Materials laboratories that grow or spin thin films need to see how a film's thickness and refractive index vary across a sample, not just at one spot. They need a benchtop imaging ellipsometer: an instrument that sends polarized light onto the film at a slant and takes pictures of the reflection.

One trained person loads standard 100 mm wafers, 0.525 mm thick, with tweezers, or odd pieces up to 100 mm across and 0.5 kg. Some lie askew. The room is clean, at 18 to 28 °C, with a 100 to 240 V socket but no compressed air or vacuum. Commands come by USB, and pictures leave by Ethernet. Some buyers will later bring light from a lamp of their own through a fibre.

The operator sits at the computer and must be able to stop all motion from there. Nothing may sink when the power fails, and nobody should need eyewear. Two people carry the instrument.

The maker is a precision machining shop with two fitters. It will build 30 a year. It can't pay for moulds or casting patterns, and its sheet folder can't reach into deep, narrow channels.

| Need | Target or limit |
|---|---|
| Width × depth | 1050 × 620 mm at most |
| Height, measuring / loading | 730 / 850 mm at most |
| Mass | 80 kg at most |
| Angle from the sample's normal | 60 ± 0.1°; 53° and 45° by refitting |
| Area that can be brought into view | 90 × 90 mm |
| Gap over the wafer for loading | 80 mm, open within 40 s |
| Finest detail on the film, in any direction | 5 µm |
| Picture on the film | 0.5 × 0.5 mm or more |
| Sample tilt that can be corrected | ±1.2° |
| Position step, sideways and in height | 2 µm |
| Optics touching a standard wafer | never, at any setting |
| Works cost | 30,000 euros at most |

# The design

## What a 60° view demands

1. **Optics first.** An f 125 mm tube lens behind an f 20 mm objective magnifies 125 / 20 = 6.25 times. A 4.9 × 3.6 mm sensor then sees 0.78 × 0.58 mm. The light is nearly parallel, from a 2 mm aperture behind an f 75 mm lens, so the resolution factor is about 0.82, not the 0.61 of a filled objective. With 660 nm light and aperture 0.21, the resolution is 0.82 × 0.66 / 0.21 = 2.6 µm across the view. The slant stretches that to 2.6 / cos 60° = 5.2 µm along the film, over the 5 µm limit.

2. **Step the focus.** Depth of focus is about 0.66 / 0.21² = 15 µm, so only a strip is sharp. Tilting the sensor to match would need atan(6.25 × tan 60°) = 85°, which a C-mount camera can't give. Instead the objective moves along its axis from -1 to +5 mm on a small ball slide, driven by a 0.5 mm lead screw, and software joins the strips.

## Opening 80 mm without growing taller

3. **Lift the head, not the table.** The instrument stands 656 mm high when measuring, its bare arms 558 at 45°. A lift under the table would be extended at that moment. It would raise the arms by its 80 mm stroke and by a body for 80 mm of screw and a 30 mm nut, giving 748 mm before bearings and plates, against a limit of 730. The whole head therefore rises 100 mm, with both arms keeping their places on one plate.

4. **A screw that holds.** A ball screw could run back and would need a brake. Tr12 × 2 has a lead angle of atan(2 / (π × 11)) = 3.3°, below the friction angle of 5.7° at a coefficient of 0.1. The focus screw's 2.5° holds likewise, as do the tilt cams: friction at their 12 mm radius acts on 1.2 mm, against 0.8 mm of throw. A 20:40 belt from a 200 rpm gearmotor gives about 3 mm/s.

5. **Three guides.** On a 15 mm profile rail alone, 0.01 mm of play across its width could turn the head by 0.04°. Two supported 20 mm shafts 630 mm apart reduce that to 0.001°. Three guides can fight one another, so the bush blocks' screws pass through clearance holes and picked shims fill the gaps behind the head plate's wings.

## Holding 60° at 30 instruments a year

6. **Dowels instead of a goniometer.** Motorised arms would add two precise axes to serve angles that are only refitted, so they lose on cost. Each arm sits on two 6 mm dowels 70 mm apart. They have 0.02 mm of play in the head plate and again in the arm's spine, which together can turn it by 2 × 0.0164 = 0.033°. The 18 mm head plate has further holes for 53° and 45°.

7. **A frame from profile.** A casting needs a pattern, and a weldment would need machining across the 630 mm between columns. Sawn 80 × 80 columns and a 40 × 160 beam need little more than square ends. The columns stand on a 15 mm plate, with shoes gripping the column feet. The centre of mass lies about 55 mm behind the base plate's middle. Carrying bars in the columns' own slots would stand upright and 96 mm behind it, so hands could slip or the front swing down. Two 14 mm plates therefore reach forward from the columns and hold the bars level beside that centre, about 35 mm above it. This costs 14 mm of width.

## Turning polarizers inside an 80 mm arm

8. **Direct drive.** The polarizer, compensator and analyzer each need a clear centre. A motor alongside with a belt would add stretch and slack between drive and optic. A frameless motor on a hollow shaft avoids both, and its 56 mm wide housing fits the 77 mm spine. Its 3600-line encoder, interpolated 100 times, reads 0.001°.

9. **One bench per arm.** The mounts have tongues that fit keyways in a 20 mm spine. The cover is 118 mm deep and 80 mm wide, beyond the folder, so it is sawn from extruded channel. A printed guide on the left arm holds a buyer's fibre in a gentle bend. It stays empty with the built-in LED; the fibre version still needs its own light inlet and an end plate with a hole, both to suit the buyer's fibre. Until they are worked out, that need is missed.

## Moving and levelling the wafer

10. **Cross table.** Two crossed-roller slides share one middle plate. Their screws lie beside them, keeping the pair 55 mm high. Travel is ±50 mm, with hard stops at ±52. The 1 mm lead screws have a sprung second nut against backlash.

11. **Tilt by cams.** A cardan ring carries the chuck. A cam with 0.8 mm throw swings 80° at a 30 mm lever: atan(0.8 × sin 80° / 30) = 1.5°. Springs hold the parts together without air or vacuum.

12. **Finding level.** A slanted laser reflects onto a position detector. The detector can't tell height from pitch, so the camera's sharp strip sets the height first. Beyond about 0.9° of pitch the reflection misses the 10 mm detector, so the pitch cam must first sweep until it lands there. The laser gives 0.39 mW at 650 nm, which is the class 1 limit itself, so a weaker module must be chosen.

13. **Chuck.** Its top is 96 mm across, so the wafer overhangs it by 2 mm except at its flat. A 16 × 12 mm front notch takes tweezers, and grooves let air out.

14. **Stopping.** A socket takes a desk stop button in series with one on the electronics box. The same desk box has a hold-to-run button, wired through the socket's third pole; the motor board lets the head descend only while it is pressed. The desk box itself isn't in the model yet and must be specified. Logic and encoders stay powered. The estimated loads total about 66 W on a 108 W supply, which takes 100 to 240 V. Commands enter by a USB socket and pictures leave by the camera's Ethernet jack.

## Making thirty without moulds

- **Plates, blocks and optical mounts:** milled 6061 aluminium. Related bores and seats are finished in one set-up where possible.
- **Columns, beam, upright and arm covers:** sawn 6063 extrusions. The upright and cover sections aren't catalogue profiles, so their dies must be priced.
- **Hollow shafts and lens cells:** turned, with each optic's seat true to the surface that locates it.
- **Electronics box:** laser-cut and folded 5052 sheet, left bare for earthing.
- **Belt cover and fibre guide:** printed PA12, with no mould.
- **Lead nuts:** turned phosphor bronze.
- **Bought:** motors, guides, bearings, switches, camera, objective, lenses, prisms, supply and handles.

## Building from the base to the beam

1. Join base, feet, shoes, columns, beam, handle plates, handles and round rails.
2. Hang the electronics box behind the beam and connect the base earth.
3. Fit the nut block, upright, height screw, bearings, motor and belt.
4. Build the cross table on the bench, bolt it to its levelling plate, and set that on the ground plate.
5. Add the tilt drives, sprung cardan unit and chuck.
6. Fit bush blocks and head plate, pick the shims, then tighten the wings.
7. Align the optics on their spines, dowel the arms on, connect the cables and calibrate on an oxide wafer.

## Check against the brief

| Target | Verdict |
|---|---|
| Width × depth | Met: 957 × 555 mm, limit 1050 × 620 mm |
| Height | Met: 656 mm measuring, 760 mm at the upper stop; limits 730 and 850 mm |
| Mass | About 75 kg by estimate; to be weighed |
| 60 ± 0.1° | To be tested from 18 to 28 °C; dowel play uses up to 0.033° |
| 53° and 45° | Holes provided; refit to be tested |
| Area in view | Met: 100 × 100 mm travel for 90 × 90 mm |
| Loading gap and time | Gap met: 100 mm lift for 80 mm; 100 / 3 = 33 s of the 40 s allowed, to be timed |
| Detail | Missed by calculation: 5.2 µm against 5 µm; the objective that must replace this one needs a wider aperture, then a test |
| Picture | Met: 0.78 × 0.58 mm for 0.5 × 0.5 mm, before the slant lengthens one side |
| Tilt | Met: ±1.5° for ±1.2° with a centred sample. A 0.5 kg piece must have its weight within about 20 mm of the centre: at full tilt the corner spring, 36 mm out, still pulls 3.3 N and balances 3.3 × 36 / 4.9 = 24 mm at most |
| Position step | Encoder step 0.5 µm or finer: 1 mm / 2048 even before the motors' gearing is counted; real motion to be tested |
| Never touching a standard wafer | Missed by about 2 mm if it lies 1.2° askew; if flat, to be tested; margin about 0.1 mm |
| Works cost | Not costed; parts, dies and the two fitters' hours for 30 a year must be worked out. Dowelled arms, stock profile and mould-free covers serve it |

The contact margin is the weakest point. The objective clears a level wafer by 3 mm at its near stop. The head's lower stop takes 1 mm, and both tilts together can raise the wafer's rim by 50 × tan 2.12° = 1.85 mm. A wafer lying 1.2° askew can rise another 100 × tan 1.2° = 2.1 mm and be touched. The objective must give way to one with a longer working distance, still to be worked out; detail also asks for an aperture of at least 0.22: 0.82 × 0.66 / 0.22 / cos 60° = 4.9 µm. The stop protects only standard wafers: for a thicker sample the operator must keep the head higher, because nothing in the drive yields. Fingers could be crushed there too, so the head descends only while the hold-to-run button is pressed, and the desk box must be fixed out of reach of the chuck.

Other points stay open. The wafer lies 37.5 mm above the tilt axes, so full tilt about either one shifts the viewed spot by 1 mm and the table must bring it back. Height and tilt may need repeating. Some fixed screened cables bend tighter than usual; their makers must allow it, or the runs need wider bends. The fibre guide hangs over the left carrying bar and juts out about 107 mm beyond it, in the way of the carrier's forearm, so it must be unscrewed before the instrument is lifted. The two-person lift must be tried. Laser class also needs a measurement.

The model below still has the present objective and laser module, which must be replaced before it is released.

design.py (build123d, millimetres) builds the pieces and their assembly, and ends with product, the parts list, where each made piece names the folder of its shop programs. Its other words: bodies: what moves as one, the first standing still; joins: how the copies of a body hold; joints: a tree, each at 0 in the pose drawn; stops: copies that meet at the end of a range; couples: gears, screws, belts and cables; followers: pushed along until they touch; springs: their two ends; order: each copy with the way it comes from, and how far; show: about six seconds of the product at work; yearly: how many are made in a year; spec: the ratings, loads, sizes and flows of such a product; drives: what moves each axis; tools: tool points with their payload; unit: two parts of one bought reducer or screw; harnesses: wires and cables with their ends, holds and runs, cut to length. Part 1 of 9:

FILE: design.py
"""Benchtop imaging ellipsometer: gantry, height unit, head with two optical arms, cross table and tilting chuck."""
import math
from typing import NamedTuple

from build123d import *


UP, DOWN, RIGHT, LEFT, BACK, FRONT = (0, 0, 1), (0, 0, -1), (1, 0, 0), (-1, 0, 0), (0, 1, 0), (0, -1, 0)
SIDES = (-1, 1)

# ---- Standard fasteners
CAP, BUTTON, COUNTERSUNK, SET = "ISO4762", "ISO7380", "ISO10642", "ISO4026"
PITCH = {1.6: 0.35, 2: 0.4, 2.5: 0.45, 3: 0.5, 4: 0.7, 5: 0.8, 6: 1, 8: 1.25}
CLEARANCE = {1.6: 1.8, 2: 2.4, 2.5: 2.9, 3: 3.4, 4: 4.5, 5: 5.5, 6: 6.6, 8: 9}
COUNTERBORE = {2: 4.4, 2.5: 5, 3: 6.5, 4: 8, 5: 10, 6: 11, 8: 15}
CAP_HEAD = {1.6: (3, 1.5), 2: (3.8, 1.5), 2.5: (4.5, 2), 3: (5.5, 2.5), 4: (7, 3), 5: (8.5, 4), 6: (10, 5), 8: (13, 6)}  # diameter, key
BUTTON_HEAD = {3: (5.7, 1.65, 3.3), 4: (7.6, 2.2, 4.4), 6: (10.5, 3.3, 5.9)}  # diameter, height, radius of the dome
LOW_KEY = {3: 2, 4: 2.5, 5: 3, 6: 4, 8: 5}  # key of button and countersunk heads
WASHER = {4: (4.3, 9, 0.8), 5: (5.3, 10, 1), 6: (6.4, 12, 1.6)}  # bore, outside, thickness
THIN_NUT = {4: (7, 2), 5: (8, 2.5), 8: (13, 4), 10: (16, 5)}  # across flats, height
BEARING = {"625": (5, 16, 5), "634": (4, 16, 5), "688": (8, 16, 5), "6000": (10, 26, 8), "6803": (17, 26, 5)}  # bore, outside, width
BORE_CLIP_GROOVE, BORE_CLIP_SLOT, BORE_CLIP_T, BORE_CLIP_W, BORE_CLIP_GAP = 27.2, 1.3, 1.2, 2.8, 8  # DIN 472 for a bore of 26
CLINCH_HOLE, CLINCH_D, CLINCH_H, CLINCH_SHANK = 4.2, 6.3, 1.5, 0.9  # self-clinching nut M3
NIPPLE_THREAD, NIPPLE_DEEP, NIPPLE_FLATS, NIPPLE_BODY, GREASE_WAY = 6, 5.5, 7, 3, 3  # grease nipple, DIN 71412 A
NIPPLE_HEAD = [(6, 3), (4.9, 4.4), (4.9, 5.8), (6.5, 6.8), (6.5, 7.9), (3.2, 10.5), (2, 10.5), (2, 9.5), (0, 9.5)]

# ---- Fits, on the diameter, and lead-ins
SLIP, PRESS, JOURNAL_OVER, TAIL_OVER, SEAT_UNDER, LEAD_IN = 0.02, 0.03, 0.01, 0.005, 0.02, 0.5  # a bearing's tight journal is k5, its tight seat N7

# ---- Slotted profile, slot 8 on a grid of 40
GRID, SLOT_W, SLOT_LIP, SLOT_DEEP, SLOT_ROOM, CORE_D, PROFILE_R = 40, 8, 4.5, 12.2, 20, 6.8, 4
SLOT_HALF = [(SLOT_W / 2 + 0.6, 0), (SLOT_W / 2, -0.6), (SLOT_W / 2, -SLOT_LIP), (SLOT_ROOM / 2, -SLOT_LIP), (SLOT_ROOM / 2, -6.5), (4.3, -SLOT_DEEP)]
CORNER_VOID, CORNER_VOID_IN = 6, 5.5
SLOT_NUT_L, SLOT_NUT_END, SLOT_NUT_B, SLOT_NUT_RIB, SLOT_NUT_BALL = 22, 8, 6.4, 1.2, 3.5
SLOT_NUT_HALF = [(3.9, SLOT_NUT_RIB), (3.9, 0), (6.75, 0), (6.75, -4), (4.35, -SLOT_NUT_B)]

# ---- Inductive limit switch, which looks along its -x
SWITCH_L, SWITCH_W, SWITCH_HOLE = 19, 8, 12
SWITCH_GAP, SWITCH_HEAD_ON = 0.5, 0.9  # to a steel flag that passes its face, and to one that comes head on, at the stop; it is sure to trip within 1.2 and to be free beyond 1.8


def frame(origin, z, x=None):
    """A place with its z along the given way."""
    return Location(Plane(origin=origin, x_dir=x, z_dir=z))


def seats(points, way, along=None):
    """Places of screw heads that look along way; along is the run of the slot under them."""
    return [frame(point, way, along) for point in points]


def each(frames, *places):
    """The same places in every one of the frames."""
    return [at * place for at in frames for place in places]


def corners(x, y):
    return [(i * x, j * y) for i in SIDES for j in SIDES]


def mirrored(half):
    """An outline from its right half."""
    return half + [(-x, *rest) for x, *rest in reversed(half) if x]


def polar(radius, degrees):
    return radius * math.cos(math.radians(degrees)), radius * math.sin(math.radians(degrees))


class Screws(NamedTuple):
    """A set of like screws. grip: from the head's seat to the start of the female thread; sunk: depth of the counterbore."""
    standard: str
    d: float
    length: float
    grip: float
    seats: list
    sunk: float = 0

    def on(self, *frames):
        """The set repeated in each of the frames."""
        return self._replace(seats=each(frames, *self.seats))

    def within(self, place):
        """The set as a piece that stands at place sees it."""
        return self.on(place.inverse())

    @property
    def size(self):
        return self.standard, self.d, self.length

    @property
    def washers(self):
        return each(self.seats, Pos(0, 0, -WASHER[self.d][2]))

    @property
    def nuts(self):
        return each(self.seats, Pos(0, 0, -self.grip))


SWITCH_SCREW = Screws(BUTTON, 3, 12, SWITCH_W, [Pos(SWITCH_HOLE, 0, SWITCH_W)])

# ---- The measuring point, where both beams meet the wafer
SPOT_Y, SPOT_Z = -30, 214
INCIDENCE, SPARE_INCIDENCES = 60, (53, 45)

# ---- Base plate and feet; the plate's origin is the middle of its top
BASE_L, BASE_W, BASE_T, BASE_R, BASE_TOP, EDGE_BREAK = 810, 500, 15, 20, 38, 0.5
BASE = Pos(0, 0, BASE_TOP)
FEET = [Pos(x, y) for x, y in corners(BASE_L / 2 - BASE_R, BASE_W / 2 - BASE_R)]
FOOT_THREAD, FOOT_FLATS, FOOT_HEXAGON, FOOT_TOP = 8, 11, (12, 17), 35
FOOT_PAD = [(0, 0), (30, 0), (32, 1), (32, 5), (30, 6.5), (15, 11), (9, 11), (9, 12), (0, 12)]
FOOT_RECESS_D, FOOT_RECESS = 15, 2.5
WRIST_SOCKET = frame((BASE_L / 2, -160, -BASE_T / 2), LEFT)
WRIST_SOCKET_D, WRIST_SOCKET_MOUTH, WRIST_SOCKET_DEEP = 4, 9, 20  # takes the 4 mm plug of an earthing strap

# ---- Columns and shoes; a shoe's origin is under the column's axis
COLUMN, COLUMN_X, COLUMN_Y, COLUMN_L, CAP_T, CAP_PEG = 80, 315, 171, 484, 4, 10
COLUMN_VOID = [(7.5, 36.5), (7.5, 32.5), (13.5, 26.5), (13.5, 17), (17, 13.5), (26.5, 13.5), (32.5, 7.5), (36.5, 7.5)]  # a quarter
SHOES = [Pos(side * COLUMN_X, COLUMN_Y, BASE_TOP) for side in SIDES]
SOLE_T, SOLE_FRONT, SOLE_BACK, CHEEK_T, CHEEK_TOP = 12, -133, 72, 14, 74
SHOE_W = COLUMN + 2 * CHEEK_T
CHEEK = [(SOLE_FRONT, SOLE_T), (SOLE_FRONT, 34), (-COLUMN / 2, CHEEK_TOP), (COLUMN / 2, CHEEK_TOP), (SOLE_BACK, 48), (SOLE_BACK, SOLE_T)]
CHEEK_SLOTS, CHEEK_SLOT = [(-103, 21), (58, 21)], (12, 4, 1)  # in the outer face, as y and z; height, width, depth
SOLE_HOLE_D, SOLE_HOLE_DEEP, SOLE_HOLES = 4, 10, [frame((side * SHOE_W / 2, (SOLE_FRONT + SOLE_BACK) / 2, 8), (side, 0, 0)) for side in SIDES]
CORES = corners(GRID / 2, GRID / 2)
SOLE_SCREWS = Screws(CAP, 6, 25, SOLE_T + WASHER[6][2], [Pos(x, y, SOLE_T + WASHER[6][2]) for x in (-25, 25) for y in (-119, 58)])
COLUMN_SCREWS = Screws(COUNTERSUNK, 8, 30, SOLE_T, seats([(x, y, 0) for x, y in CORES], DOWN))
CHEEK_SCREWS = Screws(CAP, 5, 25, 15, [Pos(side * (COLUMN + CHEEK_T) / 2, y, SOLE_T + 15) for side in SIDES for y in (-106, 58)], sunk=40)
SHOE_SCREWS = Screws(CAP, 8, 16, CHEEK_T - 8.5 + SLOT_LIP, [frame((side * (SHOE_W / 2 - 8.5), y * GRID / 2, 60), (side, 0, 0), UP) for side in SIDES for y in SIDES], sunk=8.5)

# ---- Beam, flush with the columns' backs, and its angle brackets
BEAM_L, BEAM_H, BEAM_Z = 2 * COLUMN_X - COLUMN, 4 * GRID, 413
BEAM_Y, BEAM_TOP = COLUMN_Y + GRID / 2, BEAM_Z + BEAM_H / 2
BEAM_ROWS = (BEAM_Z - 1.5 * GRID, BEAM_Z + 1.5 * GRID)  # the lowest and the highest slot
BEAM_VOID = [(16.5, 7.5), (12.5, 7.5), (6.5, 13.5)]  # a quarter
ANGLE_T = 8
ANGLE_SECTION = [(0, 0), (GRID, 0), (GRID, ANGLE_T, 2), (ANGLE_T, ANGLE_T, 2), (ANGLE_T, GRID, 2), (0, GRID)]
ANGLES = [Pos(side * BEAM_L / 2, COLUMN_Y, z) * Rot(0, 0, 225 - 45 * side) for side in SIDES for z in BEAM_ROWS]
ANGLE_SCREWS = Screws(COUNTERSUNK, 8, 18, ANGLE_T + SLOT_LIP, [frame((GRID / 2, ANGLE_T, 0), BACK, RIGHT), frame((ANGLE_T, GRID / 2, 0), RIGHT, BACK)])
ANGLE_BEAM_NUTS = [frame((side * (BEAM_L - GRID) / 2, COLUMN_Y + SLOT_LIP, z), FRONT, (-side, 0, 0)) for side in SIDES for z in BEAM_ROWS]
ANGLE_COLUMN_NUTS = [frame((side * (BEAM_L / 2 + SLOT_LIP), COLUMN_Y - GRID / 2, z), (-side, 0, 0), UP) for side in SIDES for z in BEAM_ROWS]
CLEAT_W, CLEAT_D, CLEAT_H, CLEAT_X = 38, 30, 13, 222
CLEAT_HALF = [(0, 7), (12, 7), (13, CLEAT_H), (17, CLEAT_H), (CLEAT_W / 2, 9), (16, 0), (0, 0)]
TIE_BLOCK_W, TIE_BLOCK_H, TIE_BLOCK_X, TIE_SLIT = 22, 11, 78, (16, 6.5, 8.5)
CLEATS, TIE_BLOCK = [Pos(side * CLEAT_X, BEAM_Y, BEAM_TOP) for side in SIDES], Pos(TIE_BLOCK_X, BEAM_Y, BEAM_TOP)
CLEAT_SCREW = Screws(BUTTON, 4, 12, 3 + SLOT_LIP, [Pos(0, 0, 3)], sunk=CLEAT_H)

# ---- Carrying handles, level beside the centre of mass, on plates that reach forward from the columns; a handle's x points away from its plate, its z to the back
HANDLE_Y, HANDLE_Z, HANDLE_W, HANDLE_OUT, HANDLE_BAR, HANDLE_WALL, HANDLE_BAR_L = 55, 260, 26, 44.5, 20, 2, 160
HANDLE_PLATE_T, HANDLE_PLATE_HALF = 14, [(20, -112, 5), (20, 50, 20), (48, 78, 5), (48, 156, 2)]  # so low in front that the bush shims pass over it
HANDLE_END = [(0, 84), (31.5, 84, 4), (31.5, 64), (57.5, 64), (57.5, 91.5, 2), (17, 109.5, 2), (0, 109.5)]
HANDLES = [frame((side * (COLUMN_X + COLUMN / 2 + HANDLE_PLATE_T), HANDLE_Y, HANDLE_Z), BACK, (side, 0, 0)) for side in SIDES]
HANDLE_ENDS = each(HANDLES, Pos(), Rot(180, 0, 0))
HANDLE_SCREW = Screws(CAP, 6, 20, 10, [frame((10, 0, 96), RIGHT, UP)], sunk=50)
HANDLE_PLATE_SCREWS = Screws(CAP, 8, 16, HANDLE_PLATE_T - 8.5 + SLOT_LIP, seats([(-8.5, y, COLUMN_Y + side * GRID / 2 - HANDLE_Y) for y in (-35, 35) for side in SIDES], RIGHT, BACK), sunk=8.5)

# ---- Round rails on the columns; a rail's origin is on its shaft's axis
RAIL_Z, RAIL_L, RAIL_D, RAIL_H, RAIL_W, RAIL_FLANGE = 292, 308, 20, 32, 52, 7
RAIL_Y = COLUMN_Y - COLUMN / 2 - RAIL_H
RAIL_SUPPORT = [(3.5, 8), (5.5, 17), (11, RAIL_H - RAIL_FLANGE), (RAIL_W / 2, RAIL_H - RAIL_FLANGE), (RAIL_W / 2, RAIL_H)]
RAILS = [Pos(side * COLUMN_X, RAIL_Y, RAIL_Z) for side in SIDES]
RAIL_SCREWS = Screws(CAP, 5, 14, 4 + SLOT_LIP, seats([(side * GRID / 2, RAIL_H - 4, z) for side in SIDES for z in (-103, 0, 103)], FRONT, UP), sunk=RAIL_FLANGE - 4)

# ---- Height unit. The upright rides on the fixed nut block; its pieces have their origins on its middle line
Z_TRAVEL, Z_LEAD = 100, 2  # from the working height up to the limit switch
Z_RANGE = (-1, Z_TRAVEL + SWITCH_W // 2)  # between the hard stops
UPRIGHT_W, UPRIGHT_D, UPRIGHT_L, UPRIGHT_Y, UPRIGHT_Z = 120, 80, 250, 114, 311
UPRIGHT_ROOM, CHANNEL_FLOOR, UPRIGHT_FLOOR = 84, -20.5, -22  # the channel that opens to the back, and the rail's seat that is milled into it
UPRIGHT_PORTS = [(-51, 0), (51, 0), (-20, -31), (20, -31)]
UPRIGHT = Pos(0, UPRIGHT_Y, UPRIGHT_Z)
Z_SCREW = Pos(0, 14)
END_BLOCK_W, END_BLOCK_H, END_POCKET = 116, 55, (76, (-20, 30), 41)
END_BLOCK_SCREWS = Screws(CAP, 6, 40, 28, seats([(x, y, -28) for x, y in UPRIGHT_PORTS], DOWN), sunk=END_BLOCK_H - 28)
Z_WIRE_HOLE = 8  # from the channel into the junction box
END_OUTLET = frame((END_BLOCK_W / 2, 14, -19), RIGHT)  # for the detector's cable


class Guide(NamedTuple):
    """A miniature profile rail along x, standing on z = 0, and its carriage."""
    width: float
    waist: float
    height: float
    length: float
    top: float  # the carriage's top and underside over the rail's seat
    under: float
    car_w: float
    car_l: float
    holes: tuple  # half the pitches of the carriage's holes
    deep: float


Z_GUIDE = Guide(15, 12.6, 10, 230, 16, 4, 32, 42, (10, 12.5), 4)
Z_RAIL = frame((0, UPRIGHT_FLOOR, UPRIGHT_L / 2), BACK, UP)
Z_RAIL_SCREWS = Screws(CAP, 3, 12, 5.5, [Pos(40 * (k - 2.5), 0, 5.5) for k in range(6)], sunk=4.5)

# the fixed side: adapter plate, nut block and nut; their origin is level with the block's underside
ADAPTER_T, ADAPTER_TOP = 15, 535
NUT_BLOCK_Z = UPRIGHT_Z + Z_RANGE[1]  # the end block meets it at the top of the travel
NUT_BLOCK = Pos(0, UPRIGHT_Y, NUT_BLOCK_Z)
NUT_BLOCK_W, NUT_BLOCK_H = 60, ADAPTER_TOP - NUT_BLOCK_Z
NUT_BLOCK_FRONT, NUT_BLOCK_BACK = UPRIGHT_FLOOR + Z_GUIDE.top, COLUMN_Y - ADAPTER_T - UPRIGHT_Y
Z_CARRIAGES = [frame((0, UPRIGHT_FLOOR, z), BACK, UP) for z in (32, 76)]
Z_CARRIAGE_SCREWS = Screws(CAP, 3, 30, 26.5, [Pos(x, y, Z_GUIDE.top + 26.5) for x, y in corners(*Z_GUIDE.holes)], sunk=25).on(*Z_CARRIAGES)
# a steel flag on the nut block: one switch slides past its side and trips 4 before the upper stop, the other comes down on its top and trips 0.6 before the lower
Z_FLAG_X, Z_FLAG_Y, Z_FLAG_Z = (9, 19.5), (CHANNEL_FLOOR + SWITCH_GAP, NUT_BLOCK_FRONT), (100, 116)
Z_FLAG_SCREWS = Screws(CAP, 3, 16, 10, seats([(sum(Z_FLAG_X) / 2, NUT_BLOCK_FRONT - 10, sum(Z_FLAG_Z) / 2 + side * 3.8) for side in SIDES], FRONT), sunk=4)
Z_SWITCHES = [frame((Z_FLAG_X[1] + SWITCH_GAP, CHANNEL_FLOOR, Z_RANGE[1] - Z_TRAVEL + Z_FLAG_Z[0]), BACK, RIGHT),
              frame((sum(Z_FLAG_X) / 2, CHANNEL_FLOOR, Z_RANGE[1] - Z_RANGE[0] + Z_FLAG_Z[1] + SWITCH_HEAD_ON), BACK, UP)]
NUT_BLOCK_SCREWS = Screws(CAP, 6, 20, 8, seats([(x, NUT_BLOCK_BACK + 8, z) for x in (-23, 23) for z in (12, 100)], BACK), sunk=ADAPTER_T - 8)
ADAPTER_SCREWS = Screws(CAP, 8, 16, 6 + SLOT_LIP, seats([(x, NUT_BLOCK_BACK + ADAPTER_T - 6, z - NUT_BLOCK_Z) for x in (-45, 45) for z in BEAM_ROWS], FRONT, RIGHT), sunk=ADAPTER_T - 6)
Z_THREAD, Z_NUT_D, Z_NUT_L, Z_NUT_FLANGE, Z_NUT_T = 12, 20, 18, 38, 12  # Tr12 x 2, self-locking
Z_NUT_PLAY, Z_SCREW_WAY = 0.5, 14  # the nut finds the screw's line before it is tightened
NIPPLE = frame((0, Z_NUT_FLANGE / 2 - 1, Z_NUT_T / 2), BACK)  # on a flat of the flange, reached from behind over the beam
NIPPLE_PORT = Screws(SET, NIPPLE_THREAD, NIPPLE_DEEP + 0.5, 0, [NIPPLE])
Z_NUT = Z_SCREW * Pos(0, 0, NUT_BLOCK_H)
Z_NUT_SCREWS = Screws(CAP, 4, 20, Z_NUT_T, [Pos(*polar(14.5, 45 + 90 * k), Z_NUT_T) for k in range(4)])
STOP_POST, STOP_POST_D, STOP_STUD = Pos(24, 34, NUT_BLOCK_H), 8, 8
STOP_POST_L = UPRIGHT_Z + UPRIGHT_L + Z_RANGE[0] - ADAPTER_TOP  # it keeps the objective off the wafer
STOP_THREAD = Screws(SET, 5, STOP_STUD, 0, [STOP_POST])

# the drive on top of the upright
TOP_BLOCK = UPRIGHT * Pos(0, 0, UPRIGHT_L)
TOP_BLOCK_H, TOP_BLOCK_BACK = 51, 45
NOTCH_W, NOTCH_H, NOTCH_APART = 3, 14, 15
SIDE_NOTCH_Y, SIDE_NOTCH_W, SIDE_NOTCH_H = 24, 6, 6
Z_BEARINGS = (4, 35)  # undersides of the two bearings in the block
Z_LOCK = Z_BEARINGS[1] + BEARING["6000"][2]
Z_LOCK_PITCH, Z_LOCK_RELIEF = 0.75, (8.8, Z_LOCK - 1, Z_LOCK + 0.5)  # a relief: diameter, from, to
Z_THREADED, Z_ROOT = (3 - UPRIGHT_L, -8), 9.4  # the thread is rolled from the tail to just under the shoulder
Z_SPACER = (BEARING["6000"][0] + 0.1, 14, Z_BEARINGS[1] - Z_BEARINGS[0] - BEARING["6000"][2])  # between the inner rings
Z_SLEEVE = (23, BEARING["6000"][1] - 0.1, Z_SPACER[2])  # between the outer rings
TOP_BLOCK_THROAT, END_BLOCK_THROAT = 23, 14  # the shoulders behind the outer rings
NOTCHES = [side * GRID + k * NOTCH_APART / 2 for side in SIDES for k in SIDES]
TOP_BLOCK_SCREWS = Screws(CAP, 6, 50, 38, [Pos(x, y, 38) for x, y in UPRIGHT_PORTS], sunk=TOP_BLOCK_H - 38)
DECK = TOP_BLOCK * Pos(0, 0, TOP_BLOCK_H)
DECK_T, BELT_COVER_H, BELT_COVER_WALL, BELT_COVER_NOSE, BELT_COVER_BACK = 8, 44, 2.5, 37, ((60, 42), (0, 49))
BELT_COVER_HOLES, BELT_COVER_HOLE_D = [(-90, 15), (-83, -4)], 5
BELT_PITCH, BELT_W, BELT_TEETH, BELT_BACK, BELT_LAND, BELT_CENTRES = 3, 9, 89, 0.8, 0.38, 87.98  # round-tooth 3M belt
BELT_TOOTH = [(0.35, 1.15), (0.65, 0.94), (0.85, 0.55), (0.95, 0)]  # half a tooth: along the belt, depth
SCREW_TEETH, MOTOR_TEETH = 40, 20
PULLEY_Z, PULLEY_HUB_L, PULLEY_FLANGE, PULLEY_FACE, PULLEY_GROOVE = DECK_T + 1, 7.5, 1.2, 10.3, (2, 1.28)
SCREW_PULLEY, MOTOR_PULLEY = (SCREW_TEETH, 8, 20), (MOTOR_TEETH, 6, 14)  # teeth, bore, hub
Z_MOTOR_Y = BELT_COVER_NOSE - UPRIGHT_D / 2
BELT_WAY = 180 + math.degrees(math.asin((Z_SCREW.position.Y - Z_MOTOR_Y) / BELT_CENTRES))
Z_MOTOR = Z_SCREW * Pos(*polar(BELT_CENTRES, BELT_WAY))
SCREW_PITCH_R, MOTOR_PITCH_R = [teeth * BELT_PITCH / (2 * math.pi) for teeth in (SCREW_TEETH, MOTOR_TEETH)]
BELT_SLANT = math.asin((SCREW_PITCH_R - MOTOR_PITCH_R) / BELT_CENTRES)
BELT_RUN = BELT_CENTRES * math.cos(BELT_SLANT)
# each pulley is turned so that its grooves meet the belt's teeth
SCREW_TURN = Rot(0, 0, BELT_WAY + 90 + math.degrees(BELT_PITCH / 2 / SCREW_PITCH_R - BELT_SLANT))
MOTOR_TURN = Rot(0, 0, BELT_WAY + 90 + math.degrees((BELT_RUN - BELT_PITCH / 2) / MOTOR_PITCH_R - BELT_SLANT))
PULLEYS = [DECK * Z_SCREW * Pos(0, 0, PULLEY_Z) * SCREW_TURN, DECK * Z_MOTOR * Pos(0, 0, PULLEY_Z) * MOTOR_TURN]
SHAFT_FLAT = 0.5  # depth of the flats under set screws
Z_FLAT = (TOP_BLOCK_H + PULLEY_Z, TOP_BLOCK_H + PULLEY_Z + PULLEY_HUB_L)
SCREW_PULLEY_SCREW, MOTOR_PULLEY_SCREW = [Screws(SET, 3, 4, 0, [frame((d / 2 - SHAFT_FLAT + 4, 0, PULLEY_HUB_L / 2), RIGHT)], sunk=4) for _, d, _ in (SCREW_PULLEY, MOTOR_PULLEY)]
Z_GEARBOX, Z_CAN, Z_ENCODER, Z_BOSS, Z_SHAFT_L = (32, 53), (31, 37), (35, 34), (18, 2), 24  # diameter, length
Z_MOTOR_SCREWS = Screws(CAP, 3, 10, 4.5, [Pos(*polar(13, 45 + 90 * k), 4.5) for k in range(4)], sunk=DECK_T - 4.5)
DECK_SCREWS = Screws(CAP, 5, 20, DECK_T + WASHER[5][2], [Pos(x, y, DECK_T + WASHER[5][2]) for x in (-40, 44) for y in (-26, 28)])
DECK_SHIFT = 1.5  # the motor plate slides by this each way to tighten the belt
DECK_WINDOW = Z_THREAD + 2 * DECK_SHIFT + 1
BELT_COVER_SCREWS = Screws(BUTTON, 4, 10, BELT_COVER_WALL, [frame((UPRIGHT_W / 2, 6, DECK_T / 2), RIGHT)])
BELT_COVER_PILLAR, BELT_PILLAR_SCREW = 9, Screws(CAP, 2.5, 12, 6, [Pos(*BELT_COVER_HOLES[0], DECK_T + 6)], sunk=BELT_COVER_H)

# junction box on the upright's right side; its z points away from the upright
JUNCTION = frame((UPRIGHT_W / 2, UPRIGHT_Y, 431), RIGHT, BACK)
JUNCTION_W, JUNCTION_L, JUNCTION_H, JUNCTION_WALL, JUNCTION_BOSS, JUNCTION_MOUTH, JUNCTION_R = 76, 100, 20, 2.5, 13, (24, 12), 3
JUNCTION_SCREWS = Screws(CAP, 4, 20, 10 + SLOT_LIP, seats([(-GRID / 2, -25, 10), (GRID / 2, -5, 10)], UP, BACK), sunk=JUNCTION_H - 10)

# ---- Head plate; its origin lies on its face behind the measuring point, y up and z toward the viewer
HEAD_T, HEAD_ARCH, HEAD_BLEND = 18, 268, 170
HEAD_Y = UPRIGHT_Y - UPRIGHT_D / 2 - HEAD_T
HEAD = frame((0, HEAD_Y, SPOT_Z), FRONT, RIGHT)
WING_X, WING_LOW, WING_HIGH, APRON_Y, NOTCH_X, NOTCH_Y = 347, 76, 187, 54, 22, 93
HEAD_LOWER = [(NOTCH_X, NOTCH_Y, 4.5), (NOTCH_X, APRON_Y), (80, APRON_Y, 20), (152, 15, 14), (258, WING_LOW, 20), (WING_X, WING_LOW, 2), (WING_X, WING_HIGH, 2)]
HEAD_SCREWS = Screws(CAP, 8, 20, HEAD_T - 8.5 + SLOT_LIP, seats([(side * GRID, y, -8.5) for side in SIDES for y in (118, 243)], UP, BACK), sunk=8.5)
CROWN_SCREW = Screws(CAP, 4, 22, HEAD_T - 4.2, [Pos(0, 256.5, -4.2)], sunk=4.2)
APRON_SCREWS = Screws(CAP, 4, 22, HEAD_T - 4.2, [Pos(side * 42, 71, -4.2) for side in SIDES], sunk=4.2)
OPTION_HOLES, OPTION_THREAD = [Pos(side * 7.5, y) for side in SIDES for y in (135, 236)], 3
SPARE_RECESS_D, SPARE_RECESS = 12, 3
GAUGE_HOLES = [Pos(side * 150, 132.5) for side in SIDES]

# bush blocks; a block's origin is on the rail's axis, its x points outward
BUSH_D, BUSH_L, BUSH_OPEN, BUSH_BLOCK_W, BUSH_BLOCK_L, BUSH_BLOCK_BACK, BUSH_Z = 32, 42, 60, 64, 54, 11, 317
BUSH_BLOCK_R, BUSH_MOUTH = 1, 25  # the mouth lies between the block's blunt lips
BUSH_SHIM_T = 0.5  # picked to fill the gap that is left behind the wing once the plate hangs on the upright
BUSH_BLOCK_FACE = HEAD_Y + HEAD_T + BUSH_SHIM_T - RAIL_Y
BUSH_SHIM = frame((0, BUSH_BLOCK_FACE, 0), FRONT, RIGHT)
BUSH_BLOCKS = [Pos(side * COLUMN_X, RAIL_Y, BUSH_Z) * Rot(0, 90 - 90 * side, 0) for side in SIDES]
BUSH_HOLES = Screws(CAP, 8, 22, HEAD_T + BUSH_SHIM_T - 8.5, [BUSH_SHIM * Pos(x, z, HEAD_T + BUSH_SHIM_T - 8.5) for x, z in corners(22.5, 16)], sunk=8.5)  # their clearance lets a block find its rail
WING_SCREWS = BUSH_HOLES._replace(seats=BUSH_HOLES.seats[::3])  # one diagonal of the four
BUSH_SCREWS = Screws(SET, 5, 10, 0, seats([(BUSH_D / 2 + 10, 0, side * 6.5) for side in SIDES], RIGHT), sunk=6)

# cable hook behind the right wing; its origin is between its screws
HOOK, HOOK_T = HEAD * Pos(332, 143, -HEAD_T), 10
HOOK_PLAN = [(-14, -10, 2), (20, -10, 2), (20, 0, 3), (48, 0, 5), (48, 33, 2), (41, 33, 2), (41, 10, 3), (-14, 10, 2)]
HOOK_SCREWS = Screws(CAP, 4, 14, 5.5, seats([(side * 7, 0, -5.5) for side in SIDES], DOWN), sunk=HOOK_T - 5.5)

# ---- Alignment unit; the origin is on the head plate under the truss
# It gives roll and pitch only: the height is set first, by bringing the camera's sharp strip to the middle of its field
ALIGN_X, ALIGN_Y, ALIGN_LEAN = -52, 172, 30
ALIGN = HEAD * Pos(ALIGN_X, ALIGN_Y)
ALIGN_FOOT_T = 12
ALIGN_FOOT = [(-10, 39, 5), (-29, 28, 5), (-27, 12, 8), (1, -37, 20), (1, APRON_Y - ALIGN_Y + 2, 2), (30, APRON_Y - ALIGN_Y + 2, 2), (30, -29, 20)]
ALIGN_FOOT_SCREWS = Screws(CAP, 4, 16, ALIGN_FOOT_T - 4.2, [Pos(15, y, ALIGN_FOOT_T - 4.2) for y in (-93, -67.5, -42)], sunk=4.2)
TRUSS = Pos(0, 0, ALIGN_FOOT_T) * Rot(0, 0, ALIGN_LEAN)
TRUSS_T, TRUSS_H, TRUSS_L, TRUSS_CHORD, TRUSS_BAY, TRUSS_WINDOW, TRUSS_R, TRUSS_EDGE = 18, 50, 140, 5, 32, 50, 3, 1
TRUSS_SCREWS = Screws(CAP, 4, 14, 7.5, seats([(0, y, -7.5) for y in (-4, 16)], DOWN), sunk=ALIGN_FOOT_T - 7.5)
LASER_ARM, LASER_ARM_T, LUG_T, LUG_L, LUG_H = Pos(0, 0, ALIGN_FOOT_T + TRUSS_L), 8, 9, 12, 40
LUG_SIDE = [(-(TRUSS_T / 2 + LUG_T) / math.cos(math.radians(ALIGN_LEAN)) - y * math.tan(math.radians(ALIGN_LEAN)), y, r) for y, r in ((12, 3), (-81, 6))]  # flush with the lug
LASER_ARM_PLAN = [(-6, 29, 2), (-23, 21, 3), *LUG_SIDE, (66, -81, 2), (66, -50, 3), (41, -50, 6.5)]
LUG_SCREWS = Screws(CAP, 4, 16, LUG_T - 2, seats([(2 - TRUSS_T / 2 - LUG_T, y, TRUSS_L - LUG_L / 2) for y in (-12, 12)], LEFT), sunk=2)
LASER_ANGLE, LASER_TIP, LASER_SHOULDER, LASER_END, LASER_D, LASER_NOSE, LASER_MOUTH = 49, 80, 104, 130, 28, 22, 5
LASER_MODULE, LASER_MODULE_AT, LASER_WIRE_HOLE = (12, 30), 88, 4
LASER_BORE, LASER_FLOOR, LASER_OUTLET = LASER_MODULE[0] + 0.1, 21, frame((0, 0, 17.5), LEFT)
LASER_WAY = TRUSS * Pos(-13, 12)  # the laser's wires pass the foot and the head plate
LASER_HOLDER_T, LASER_HOLDER_BACK, LASER_HOLDER_TOP = 12, 16, 333
LASER = Pos(0, SPOT_Y, SPOT_Z) * Rot(LASER_ANGLE, 0, 0) * Pos(0, 0, LASER_SHOULDER)  # z runs back along the laser's ray
LASER_HOLDER = Pos(0, HEAD_Y - ALIGN_FOOT_T - TRUSS_L, LASER_HOLDER_TOP)
LASER_HOLDER_SCREWS = Screws(CAP, 3, 16, 11.5, seats([(side * 7, 11.5, -13) for side in SIDES], BACK), sunk=LASER_HOLDER_BACK - 11.5)
LASER_SET_SCREW = Screws(SET, 3, 3, 0, [frame((0, -LASER_NOSE / 2 - 3, -LASER_HOLDER_T / 2), FRONT)], sunk=1)
DETECTOR_PLATE, DETECTOR_CHIP, DETECTOR_SINK, DETECTOR_WIRE_HOLE = (40, 20, 9), (16, 4), 1, 5
DETECTOR_FACE = HEAD_Y + HEAD_T - DETECTOR_PLATE[2] - DETECTOR_CHIP[1] + DETECTOR_SINK
DETECTOR = HEAD * Pos(0, (DETECTOR_FACE - SPOT_Y) / math.tan(math.radians(LASER_ANGLE)), -HEAD_T)  # on the reflected ray
DETECTOR_SCREWS = Screws(CAP, 3, 12, 5.5, [Pos(side * 14.5, 0, 5.5) for side in SIDES], sunk=DETECTOR_PLATE[2] - 5.5)

# ---- Arms, left and right. An arm's x runs from the measuring point out along its beam, its z toward the viewer
LEFT_ARM, RIGHT_ARM = ARMS = [frame((0, SPOT_Y, SPOT_Z), FRONT, RIGHT) * Rot(0, 0, 90 - side * INCIDENCE) for side in SIDES]
ARM_W, ARM_FRONT, ARM_BACK, ARM_START, ARM_END, COVER_T = 80, 50, -68, 116, 444, 1.5
SPINE_W, SPINE_T = ARM_W - 2 * COVER_T, 20
BENCH = ARM_BACK + SPINE_T  # the spine's face, on which the optics stand
SPINE = Pos(ARM_START, 0, BENCH)
KEY_W, KEY_H, KEYWAY_DEEP, KEYWAY_OVER = 12, 2, 2.5, 6  # a tongue under each mount lies in a keyway of the spine and sets it on the beam
CABLE_X, CABLE_HOLE_D, PLUG_HOLE_D = 209, 16, 21  # an arm's wires end at a socket in its saddle, whose plug passes the head plate
LOW_SIDES = [-side * 28 for side in SIDES]  # the y of each arm's socket and dowels: so low, their holes for all three angles stay under the arm
CABLE_HOLES = [Pos(CABLE_X, y, BENCH) for y in LOW_SIDES]
COVER_SCREW_X, COVER_SCREW_PITCH = 123, 104
COVER_SCREWS = Screws(BUTTON, 4, 8, COVER_T, [frame((COVER_SCREW_X + k * COVER_SCREW_PITCH, side * ARM_W / 2, ARM_BACK + 6), (0, side, 0)) for k in range(3) for side in SIDES])
NOSE, NOSE_L, NOSE_TIP_W, NOSE_WALL, BEAM_HOLE, OBJECTIVE_HOLE = Pos(ARM_START, 0), 27, 64, 5, 14, 28
NOSE_SCREWS = Screws(CAP, 4, 16, 8, seats([(-8, side * 18, BENCH - 11) for side in SIDES], LEFT), sunk=NOSE_L)
END_PLATE, END_PLATE_T = Pos(ARM_END, 0), 3
END_PLATE_SCREWS = Screws(COUNTERSUNK, 4, 10, END_PLATE_T, seats([(END_PLATE_T, side * 18, BENCH - 6) for side in SIDES], RIGHT))
SADDLE_X, SADDLE_T, EAR_R, EAR_T, EARS = 198, HEAD_Y - SPOT_Y + ARM_BACK, 10, 10, corners(50, 50)
SADDLE = Pos(SADDLE_X, 0, ARM_BACK - SADDLE_T)
SOCKETS, SOCKET_THREAD, SOCKET_PITCH, SOCKET_L, SOCKET_CUPS = [frame((CABLE_X - SADDLE_X, y, 0), DOWN) for y in LOW_SIDES], 16, 1, 16, 19
SOCKET_FLANGE, SOCKET_MOUTH, SOCKET_INSERT = (19, 2), (12.1, 10), 9
EAR_SCREWS = Screws(CAP, 6, 25, EAR_T + WASHER[6][2], [Pos(x, y, EAR_T + WASHER[6][2]) for x, y in EARS])
SADDLE_SCREWS = Screws(CAP, 6, 20, 10, seats([(x, side * 20, SADDLE_T - 10) for x in (-46, 28) for side in SIDES], DOWN), sunk=SADDLE_T - 10)
DOWELS, DOWEL_D, DOWEL_L, DOWEL_OUT = (-30, 40), 6, 32, 8  # they pass through the saddle into spine and head plate
SADDLE_DOWELS = [[Pos(x, y) for x in DOWELS] for y in LOW_SIDES]
SADDLE_SEATS = [[Rot(0, 0, 90 - side * incidence) * Pos(SADDLE_X, 0) for incidence in (INCIDENCE, *SPARE_INCIDENCES)] for side in SIDES]  # on the head plate, as are these holes
EAR_HOLES, SPARE_EAR_HOLES = [[hole for places in SADDLE_SEATS for hole in each(places[some], *[Pos(*ear) for ear in EARS])] for some in (slice(1), slice(1, None))]
DOWEL_HOLES = [hole for places, dowels in zip(SADDLE_SEATS, SADDLE_DOWELS) for hole in each(places, *dowels)]
PLUG_HOLES = [hole for places, socket in zip(SADDLE_SEATS, SOCKETS) for hole in each(places, Pos(socket.position))]

# fibre guide on the left arm's end plate; it serves the version with an outside lamp, and stays empty with the built-in LED
GUIDE, GUIDE_T, GUIDE_WALL = END_PLATE * frame((END_PLATE_T, 4, 0), FRONT, RIGHT), 18, 2.5
GUIDE_CENTRE, GUIDE_IN, GUIDE_OUT, GUIDE_ARC = (68, -70), 70, 90, (-165, 14)
GUIDE_BAR, GUIDE_WEB, GUIDE_WEB_T = (-58, -53), (-92, -53), 5
GUIDE_TIES, GUIDE_TIE_SLOT, GUIDE_TIE_APART = (-132, -87, -42), (6, 2), 10  # pairs of slots for cable ties
GUIDE_SCREWS = Screws(BUTTON, 3, 16, GUIDE_WEB_T + END_PLATE_T, seats([(GUIDE_WEB_T, ARM_BACK + 5, side * 4.5) for side in SIDES], RIGHT))  # through the end plate into the spine

# ---- Rotators; z runs along the beam from the housing's front face, the foot is at -y
COMPENSATOR, POLARIZER, ANALYZER = ROTATORS = [arm * frame((x, 0, 0), RIGHT, BACK) for arm, x in ((LEFT_ARM, 150), (LEFT_ARM, 230), (RIGHT_ARM, 230))]
ROTATOR_W, ROTATOR_L, ROTATOR_WALL, ROTATOR_WIRE_HOLE = 56, 32, 8.5, 6
STATOR_Z, STATOR_D, STATOR_BORE, STATOR_L, WINDING = 13, 40, 25.5, 8, (28, 37, 3.6)  # winding: bore, outside, overhang
ROTATOR_OUTLET = frame((0, 0, STATOR_Z + STATOR_L + ROTATOR_WIRE_HOLE / 2), RIGHT, BACK)
ROTOR_D, ROTOR_OVER, GLUE_GAP = 24.7, 2, 0.04
LID_T, LID_SPIGOT, LID_FOOT, LID_THROAT = 8, 2, -36, 21.4
WAVE_Z, WAVE_D, WAVE_BORE, WAVE_T, WAVE_H = 33, 25.6, 21.4, 0.3, 1.4
HOLLOW_D, ROTATOR_SEAT, ROTATOR_BEARING_W = BEARING["6803"]
ROTATOR_BEARINGS = (Pos(), Pos(0, 0, WAVE_Z + WAVE_H))
# neither circlip has lugs that stand out, so each bears on one ring of its thin bearing only
HOUSING_CLIP_GROOVE, HOUSING_CLIP_SLOT, HOUSING_CLIP_T, HOUSING_CLIP_W = 26.8, 1.1, 1, 1.75  # snap ring SB 26 for a bore of 26
ROTATOR_CLIP = Pos(0, 0, ROTATOR_BEARING_W + HOUSING_CLIP_T)  # the wave spring draws the front bearing against this circlip
CLIP_Z, CLIP_T, CLIP_GROOVE, CLIP_W, CLIP_GAP = WAVE_Z + WAVE_H + ROTATOR_BEARING_W, 1, 16.2, 2.6, 3.3
CLIP_SLOT = (CLIP_Z - 0.1, CLIP_Z + CLIP_T)  # inverted circlip AV 17, in the groove of DIN 471 for a shaft of 17
HOLLOW_BORE, HOLLOW_END, HOLLOW_SHOULDER, CUP_D, CUP_FRONT, CUP_FLOOR = 14, 50, 19.5, 32, -24, -4
OPTIC_D, OPTIC_L, OPTIC_THREAD, OPTIC_PITCH, OPTIC_THREAD_L, RING_BORE, RING_T = 25.4, 14, 26.29, 0.635, 7.5, 22.9, 3  # 1.035 inch, 40 threads
RELIEF_W, RELIEF_OVER, RELIEF_UNDER = 1.2, 0.3, 1.1  # run-out grooves of the fine threads: width, over a bore's thread, under a spigot's
RING_SLOT = (1.5, 1)  # for the spanner
OPTIC, OPTIC_SKIN = Pos(0, 0, CUP_FLOOR - OPTIC_L), OPTIC_D - SLIP
OPTIC_SCREW = Screws(SET, 3, 3, 0, [OPTIC * frame((OPTIC_SKIN / 2 + 3, 0, OPTIC_L / 2), RIGHT)], sunk=1)  # it keeps the optic's azimuth to the encoder's index
CEMENT_GAP = 0.1  # soft adhesive, which leaves the crystals and lenses free of strain
PRISM_W, PRISM_L, PRISM_CUT, PRISM_AIR, PRISM_RIM = 12, 11, 38.5, 0.05, 0.5  # Glan-Taylor prism: its maker joins two calcite wedges on a foil frame, which sets and seals their air gap
PRISM_DEEP, PRISM_APERTURE, PRISM_WELL = 11.5, 11, 4
PRISM_WELLS = [Pos(x, y) for x, y in corners(PRISM_W / 2, PRISM_W / 2)]
PRISM = OPTIC * Pos(0, 0, PRISM_DEEP - PRISM_L / 2)
PRISM_HALVES = each([PRISM], Pos(), Rot(180, 0, 0))
WAVE_PLATE_D, WAVE_PLATE_T, WAVE_PLATE_DEEP, WAVE_PLATE_APERTURE = 15, 2, 5, 12
DISC_Z, DISC_D, DISC_T, DISC_HUB, DISC_HUB_L = 44, 42, 1, 24, 6
READ_HEAD = (16, (-34, -14), 3)
LID_SCREWS = Screws(CAP, 3, 10, 4.5, [Pos(x, y, ROTATOR_L + 4.5) for x, y in corners(22, 22)], sunk=LID_T - 4.5)
READ_HEAD_SCREWS = Screws(CAP, 2, 6, READ_HEAD[2], [Pos(side * 5, -29, ROTATOR_L + LID_T + READ_HEAD[2]) for side in SIDES])
DISC_SCREW = Screws(SET, 2.5, 3, 0, [frame((HOLLOW_D / 2 + 3, 0, DISC_Z + 3.5), RIGHT)], sunk=1)


def foot_screws(apart, z):
    """Two screws from the spine's back into the foot of a mount."""
    return Screws(CAP, 4, 20, 12, seats([(side * apart / 2, BENCH - 12, z) for side in SIDES], FRONT), sunk=SPINE_T - 12)


ROTATOR_SCREWS = foot_screws(40, ROTATOR_L / 2)


class Achromat(NamedTuple):
    """A cemented doublet: radii of crown and flint, thickness on the axis, back focal length, diameter."""
    crown: float
    flint: float
    thick: float
    back: float
    d: float = 20

    @property
    def bulge(self):
        """How far the flint's vertex stands behind the edge on which the lens rests."""
        return self.flint - math.sqrt(self.flint ** 2 - (self.d / 2) ** 2)

    def height(self, d):
        """The crown's height over that edge, at diameter d."""
        return self.thick - self.bulge - self.crown + math.sqrt(self.crown ** 2 - (d / 2) ** 2)


# ---- Source and camera, each on a tube in a split holder; z runs along the beam from the tube's mouth
COLLIMATOR, TUBE_LENS = Achromat(38.5, 156, 6.2, 71.5), Achromat(68, 220, 5, 122.4)  # behind f 125 the analyzer leaves a lit circle of 7.5 for the sensor's diagonal of 6.1
TUBE_D, TUBE_BORE, LENS_SEAT, LENS_TUBE_THROAT, CLAMP_PLAY = 32, 22, 12, 20, 0.04
LENS_THREAD_L, LENS_MOUNT_L, LENS_DEEP, LENS_APERTURE = 7, 8, 6.5, 18
LENS_MOUNT = Pos(0, 0, LENS_SEAT - LENS_DEEP)
LENS_FLOOR = LENS_SEAT - LENS_DEEP + LENS_MOUNT_L
SOURCE = LEFT_ARM * frame((292, 0, 0), RIGHT, BACK)
APERTURE_Z, APERTURE_T, APERTURE_D, FILTER_T, SOURCE_L = round(LENS_SEAT + COLLIMATOR.bulge + COLLIMATOR.back, 1), 0.5, 2, 3.5, 100
DIFFUSER_T, SPOT_STOP_D = 2, 4  # the diffuser fills the aperture evenly; the stop after the collimator lights 4 x 8 of the sample
FILTER_THREAD_END = APERTURE_Z + 2
SINK_D, SINK_L, SINK_CORE, SINK_FINS, SINK_FIN, SINK_SPIGOT = 44, 32, 22, 6, 2, 4
SINK_PITCH = (SINK_L - SINK_FIN) / SINK_FINS
LED_D, LED_T, LED_DOME, LED_WIRE_HOLE = 20, 1.6, 3.4, (Pos(0, 6.5), 2.5)
LED_SCREWS = Screws(CAP, 2, 6, LED_T, seats([(side * 7.5, 0, -SINK_SPIGOT - LED_T) for side in SIDES], DOWN))
SINK = SOURCE * Pos(0, 0, SOURCE_L)
HOLDERS = each(ARMS, frame((340, 0, 0), RIGHT, BACK))
HOLDER_W, HOLDER_T, HOLDER_TOP, HOLDER_SLIT = 44, 20, 29, 1.5
HOLDER_SCREWS = foot_screws(28, HOLDER_T / 2)
HOLDER_CLAMP = Screws(CAP, 4, 20, 10 + HOLDER_SLIT / 2, [frame((10, 22.5, HOLDER_T / 2), RIGHT)], sunk=HOLDER_W / 2)
CAMERA_X, CAMERA_W, CAMERA_L, CAMERA_R, CAMERA_WINDOW, SENSOR = 402, 40, 46, 3, 42, (10, 10, 2)  # the case of a 1/3 inch chip
C_THREAD, C_PITCH, C_SPIGOT, C_FLANGE = 25.4, 0.794, 4, 17.526  # C-mount
CAMERA = RIGHT_ARM * frame((CAMERA_X, 0, 0), RIGHT, BACK)
CAMERA_SOCKET, CAMERA_JACK = (Pos(11, -10), 12, 6), ((-15, 3), (-2, 15), 4)  # the round socket and the RJ45 jack on its back
LENS_TUBE_L = round(LENS_SEAT + TUBE_LENS.bulge + TUBE_LENS.back - C_FLANGE, 1)
LENS_TUBE = CAMERA * Pos(0, 0, -LENS_TUBE_L)
CAMERA_FOOT = (4, 30)
CAMERA_FOOT_SCREWS = foot_screws(24, sum(CAMERA_FOOT) / 2)
CAMERA_SCREWS = Screws(CAP, 3, 16, 12, seats([(0, -CAMERA_W / 2 - 12, z) for z in (10, 24)], FRONT), sunk=16 + KEY_H)

# ---- Objective and focus slide
FOCUS_RANGE, FOCUS_LEAD = (-1, 5), 0.5
OBJECTIVE = RIGHT_ARM * frame((46, 0, 0), RIGHT, BACK)  # at the objective's shoulder
RMS_THREAD, RMS_PITCH, RMS_L = 20.32, 0.706, 4.5  # microscope objective thread
OBJECTIVE_DOUBLET, OBJECTIVE_DOUBLETS, OBJECTIVE_REAR = Achromat(17, 42, 4.5, 31, 14), (-20, -13), (0.5, 1.5, 13.5)  # rear lens: place, thickness, hollow radius
OBJECTIVE_PROFILE = [(OBJECTIVE_DOUBLET.d, OBJECTIVE_DOUBLETS[0]), (12.5, -21), (14, -22), (19.5, -22), (25.5, -17), (25.5, -11), (23, -10), (23, -8.5), (24, -8), (24, 0),
                     (RMS_THREAD, 0), (RMS_THREAD, RMS_L), (OBJECTIVE_DOUBLET.d, RMS_L)]  # it clears the wafer by 3 at the near end of the focus scan, and a fully tilted one even on the stop post

SEAL_T, SEAL_LAP = 2, 5  # felt keeps dust and stray light out where the objective tube and the camera leave the arm
NECK_D, NECK_BORE, NECK_L, NECK_THREAD_L = 26, 16, 86, RMS_L + 2
NECK_CHAMFER, NECK_GROOVE = 1, (25.4, 32, 33.2)  # groove: diameter, from, to
SLIDE = Pos(141, 0, BENCH)  # the middle of the carriage, on the spine
FOCUS = RIGHT_ARM * SLIDE
FOCUS_GUIDE = Guide(9, 7.4, 6.5, 40, 10, 2, 20, 29, (5, 7.5), 3)
FOCUS_SEAT = 1  # the rail lies this deep in a groove of the spine, and the carriage in one of the carrier: they set the objective on the beam
FOCUS_RAIL, FOCUS_DECK = Pos(1, 0, -FOCUS_SEAT), FOCUS_GUIDE.top - FOCUS_SEAT
FOCUS_RAIL_SCREWS = Screws(CAP, 3, 8, 3, [Pos(side * 10, 0, 3) for side in SIDES], sunk=3.5)
CARRIER_X, CARRIER_W, CARRIER_T, CARRIER_EYE, CARRIER_LUG = (-21, 17), 62, 5.5, (12, 34, 23), (10, 14, (0.5, 20))  # eye: thick, wide, over the axis; lug: thick, from, underside and top: it covers the face of the home switch
CARRIER_R = 2.5
CARRIER_SCREWS = Screws(CAP, 3, 8, CARRIER_T, [Pos(x, y, FOCUS_DECK + CARRIER_T) for x, y in corners(*FOCUS_GUIDE.holes)])
CARRIER_CLAMP = Screws(CAP, 3, 16, 8 + HOLDER_SLIT / 2, [frame((CARRIER_X[0] + CARRIER_EYE[0] / 2, 8, 17.5 - BENCH), BACK)], sunk=10)
FOCUS_WALL_X, FOCUS_WALL, FOCUS_WALL_H, FOCUS_WALL_W, FOCUS_FOOT = CARRIER_X[1] + FOCUS_RANGE[1], 6, 25, 72, (20, (-36, 10), 6)
FOCUS_LINE, FOCUS_SPRING_LINE = [frame((FOCUS_WALL_X, side * 24, 12), LEFT, BACK) for side in (1, -1)]  # from the bracket's face toward the carrier
FOCUS_MOTOR = FOCUS_LINE * Pos(0, 0, -FOCUS_WALL)
FOCUS_MOTOR_W, FOCUS_MOTOR_L, FOCUS_PILOT, FOCUS_THREAD, FOCUS_SCREW_L = 20, 28, (15, 1.5), 4, 24
FOCUS_MOTOR_SCREWS = Screws(CAP, 2, 6, 3.5, [Pos(x, y, 3.5) for x, y in corners(8, 8)], sunk=FOCUS_WALL - 3.5)
FOCUS_FOOT_SCREWS = Screws(CAP, 4, 12, FOCUS_FOOT[2], [Pos(FOCUS_WALL_X + 13, y, FOCUS_FOOT[2]) for y in (-27, -10)])
FOCUS_NUT_D, FOCUS_SPRING, FOCUS_SPRING_SEATS = 8, (6, 0.6), (3, 7)  # seats: depth in the bracket and in the carrier
FOCUS_SPRING_L, FOCUS_SPRING_FREE, FOCUS_SPRING_COILS = FOCUS_RANGE[1] + sum(FOCUS_SPRING_SEATS), 21, 9  # it keeps the nut on one flank with 4.5 to 10 N
FOCUS_SWITCH = frame((CARRIER_X[1] - CARRIER_LUG[0] + FOCUS_RANGE[0] - 0.3, 23, 0), UP, LEFT)
FOCUS_PIN_D, FOCUS_PIN_L, FOCUS_PIN_IN = 4, 14, 6
FOCUS_PIN = Pos(CARRIER_X[1] - CARRIER_LUG[0] + FOCUS_RANGE[0] - FOCUS_PIN_D / 2, -23, -FOCUS_PIN_IN)

# ---- Levelling base: two triangular plates, set by three pairs of push and pull screws and locked by three straps
LEVEL = Pos(0, SPOT_Y, BASE_TOP)
LEVEL_END, LEVEL_EAR = 186, 176
LEVEL_HALF = [(-145, LEVEL_EAR, 2), (-85, LEVEL_EAR, 1), (-85, 161, 5), (LEVEL_END, 38, 1)]
LEVEL_PLAN = LEVEL_HALF + [(x, -y, r) for x, y, r in reversed(LEVEL_HALF)]
GROUND_T, LEVEL_UNDER, LEVEL_TOP = 13, 18, 32
RISER_W, RISER_L, RISER_TOP = 94, 170, 44.5
TABLE_HOLES = corners(25, 25)
GROUND_SCREWS = Screws(COUNTERSUNK, 6, 25, GROUND_T, [Pos(x, y, GROUND_T) for x, y in ((-115, -125), (-115, 125), (140, 0))])
PUSH_SCREWS = Screws(SET, 8, 20, 0, [Pos(x, y, GROUND_T + 20) for x, y in ((-131, -158), (-138, 158), (172, -6))])  # the rear pair stands beside the motor
THRUST_PADS, THRUST_PAD_D, THRUST_PAD_T, THRUST_PAD_VENT = each(PUSH_SCREWS.seats, Pos(0, 0, -PUSH_SCREWS.length)), 10, 5, 3  # hard seats under the push screws
PULL_SCREWS = Screws(CAP, 6, 30, LEVEL_TOP + WASHER[6][2] - GROUND_T, [Pos(x, y, LEVEL_TOP + WASHER[6][2]) for x, y in ((-108, -162), (-96, 158), (172, 18))])
RISER_SCREWS = Screws(CAP, 6, 30, RISER_TOP - LEVEL_UNDER - 7, seats([(x, y, LEVEL_UNDER + 7) for x, y in TABLE_HOLES], DOWN), sunk=7)
STRAP_W, STRAP_L, STRAP_T, STRAP_Z, STRAP_PLAY = 13, 30, 3, 17, 2
STRAPS = [*[frame((-93, side * LEVEL_EAR, STRAP_Z), (0, side, 0), UP) for side in SIDES], frame((LEVEL_END, -30, STRAP_Z), RIGHT, UP)]
STRAP_SCREWS = Screws(CAP, 4, 10, STRAP_T, [Pos(side * 9, 0, STRAP_T) for side in SIDES])

# ---- Cross table; the origin is the middle plate's centre. The y axis is the x axis turned over about the diagonal
TABLE_W, MIDDLE_T, SLIDE_UNDER, SLIDE_TOP, TABLE_TRAVEL, TABLE_LEAD = 188, 22, 12, 27.5, 50, 1
TABLE_STOP = TABLE_TRAVEL + 2  # the limit switches trip at the end of the travel, the hard stops lie beyond
TABLE = LEVEL * Pos(0, 0, RISER_TOP + SLIDE_TOP)
AXES = [TABLE, TABLE * frame((0, 0, 0), DOWN, BACK)]  # x, y
VEE_L, VEE_H, VEE_GAP, VEE_Y, VEE_Z, VEE_RELIEF = 160, 11, 1.6, 55, 11.5, 0.5  # crossed-roller ways, size 4
ROLLER_D, ROLLER_L, ROLLER_PITCH, ROLLERS, RETAINER = 4, 3.8, 7, 15, (1, 8)
WAYS = [Pos(0, side * VEE_Y, VEE_Z) for side in SIDES]
INNER_VEES, OUTER_VEES = [WAYS[0], WAYS[1] * Rot(0, 0, 180)], [WAYS[0] * Rot(180, 0, 0), WAYS[1] * Rot(0, 180, 0)]
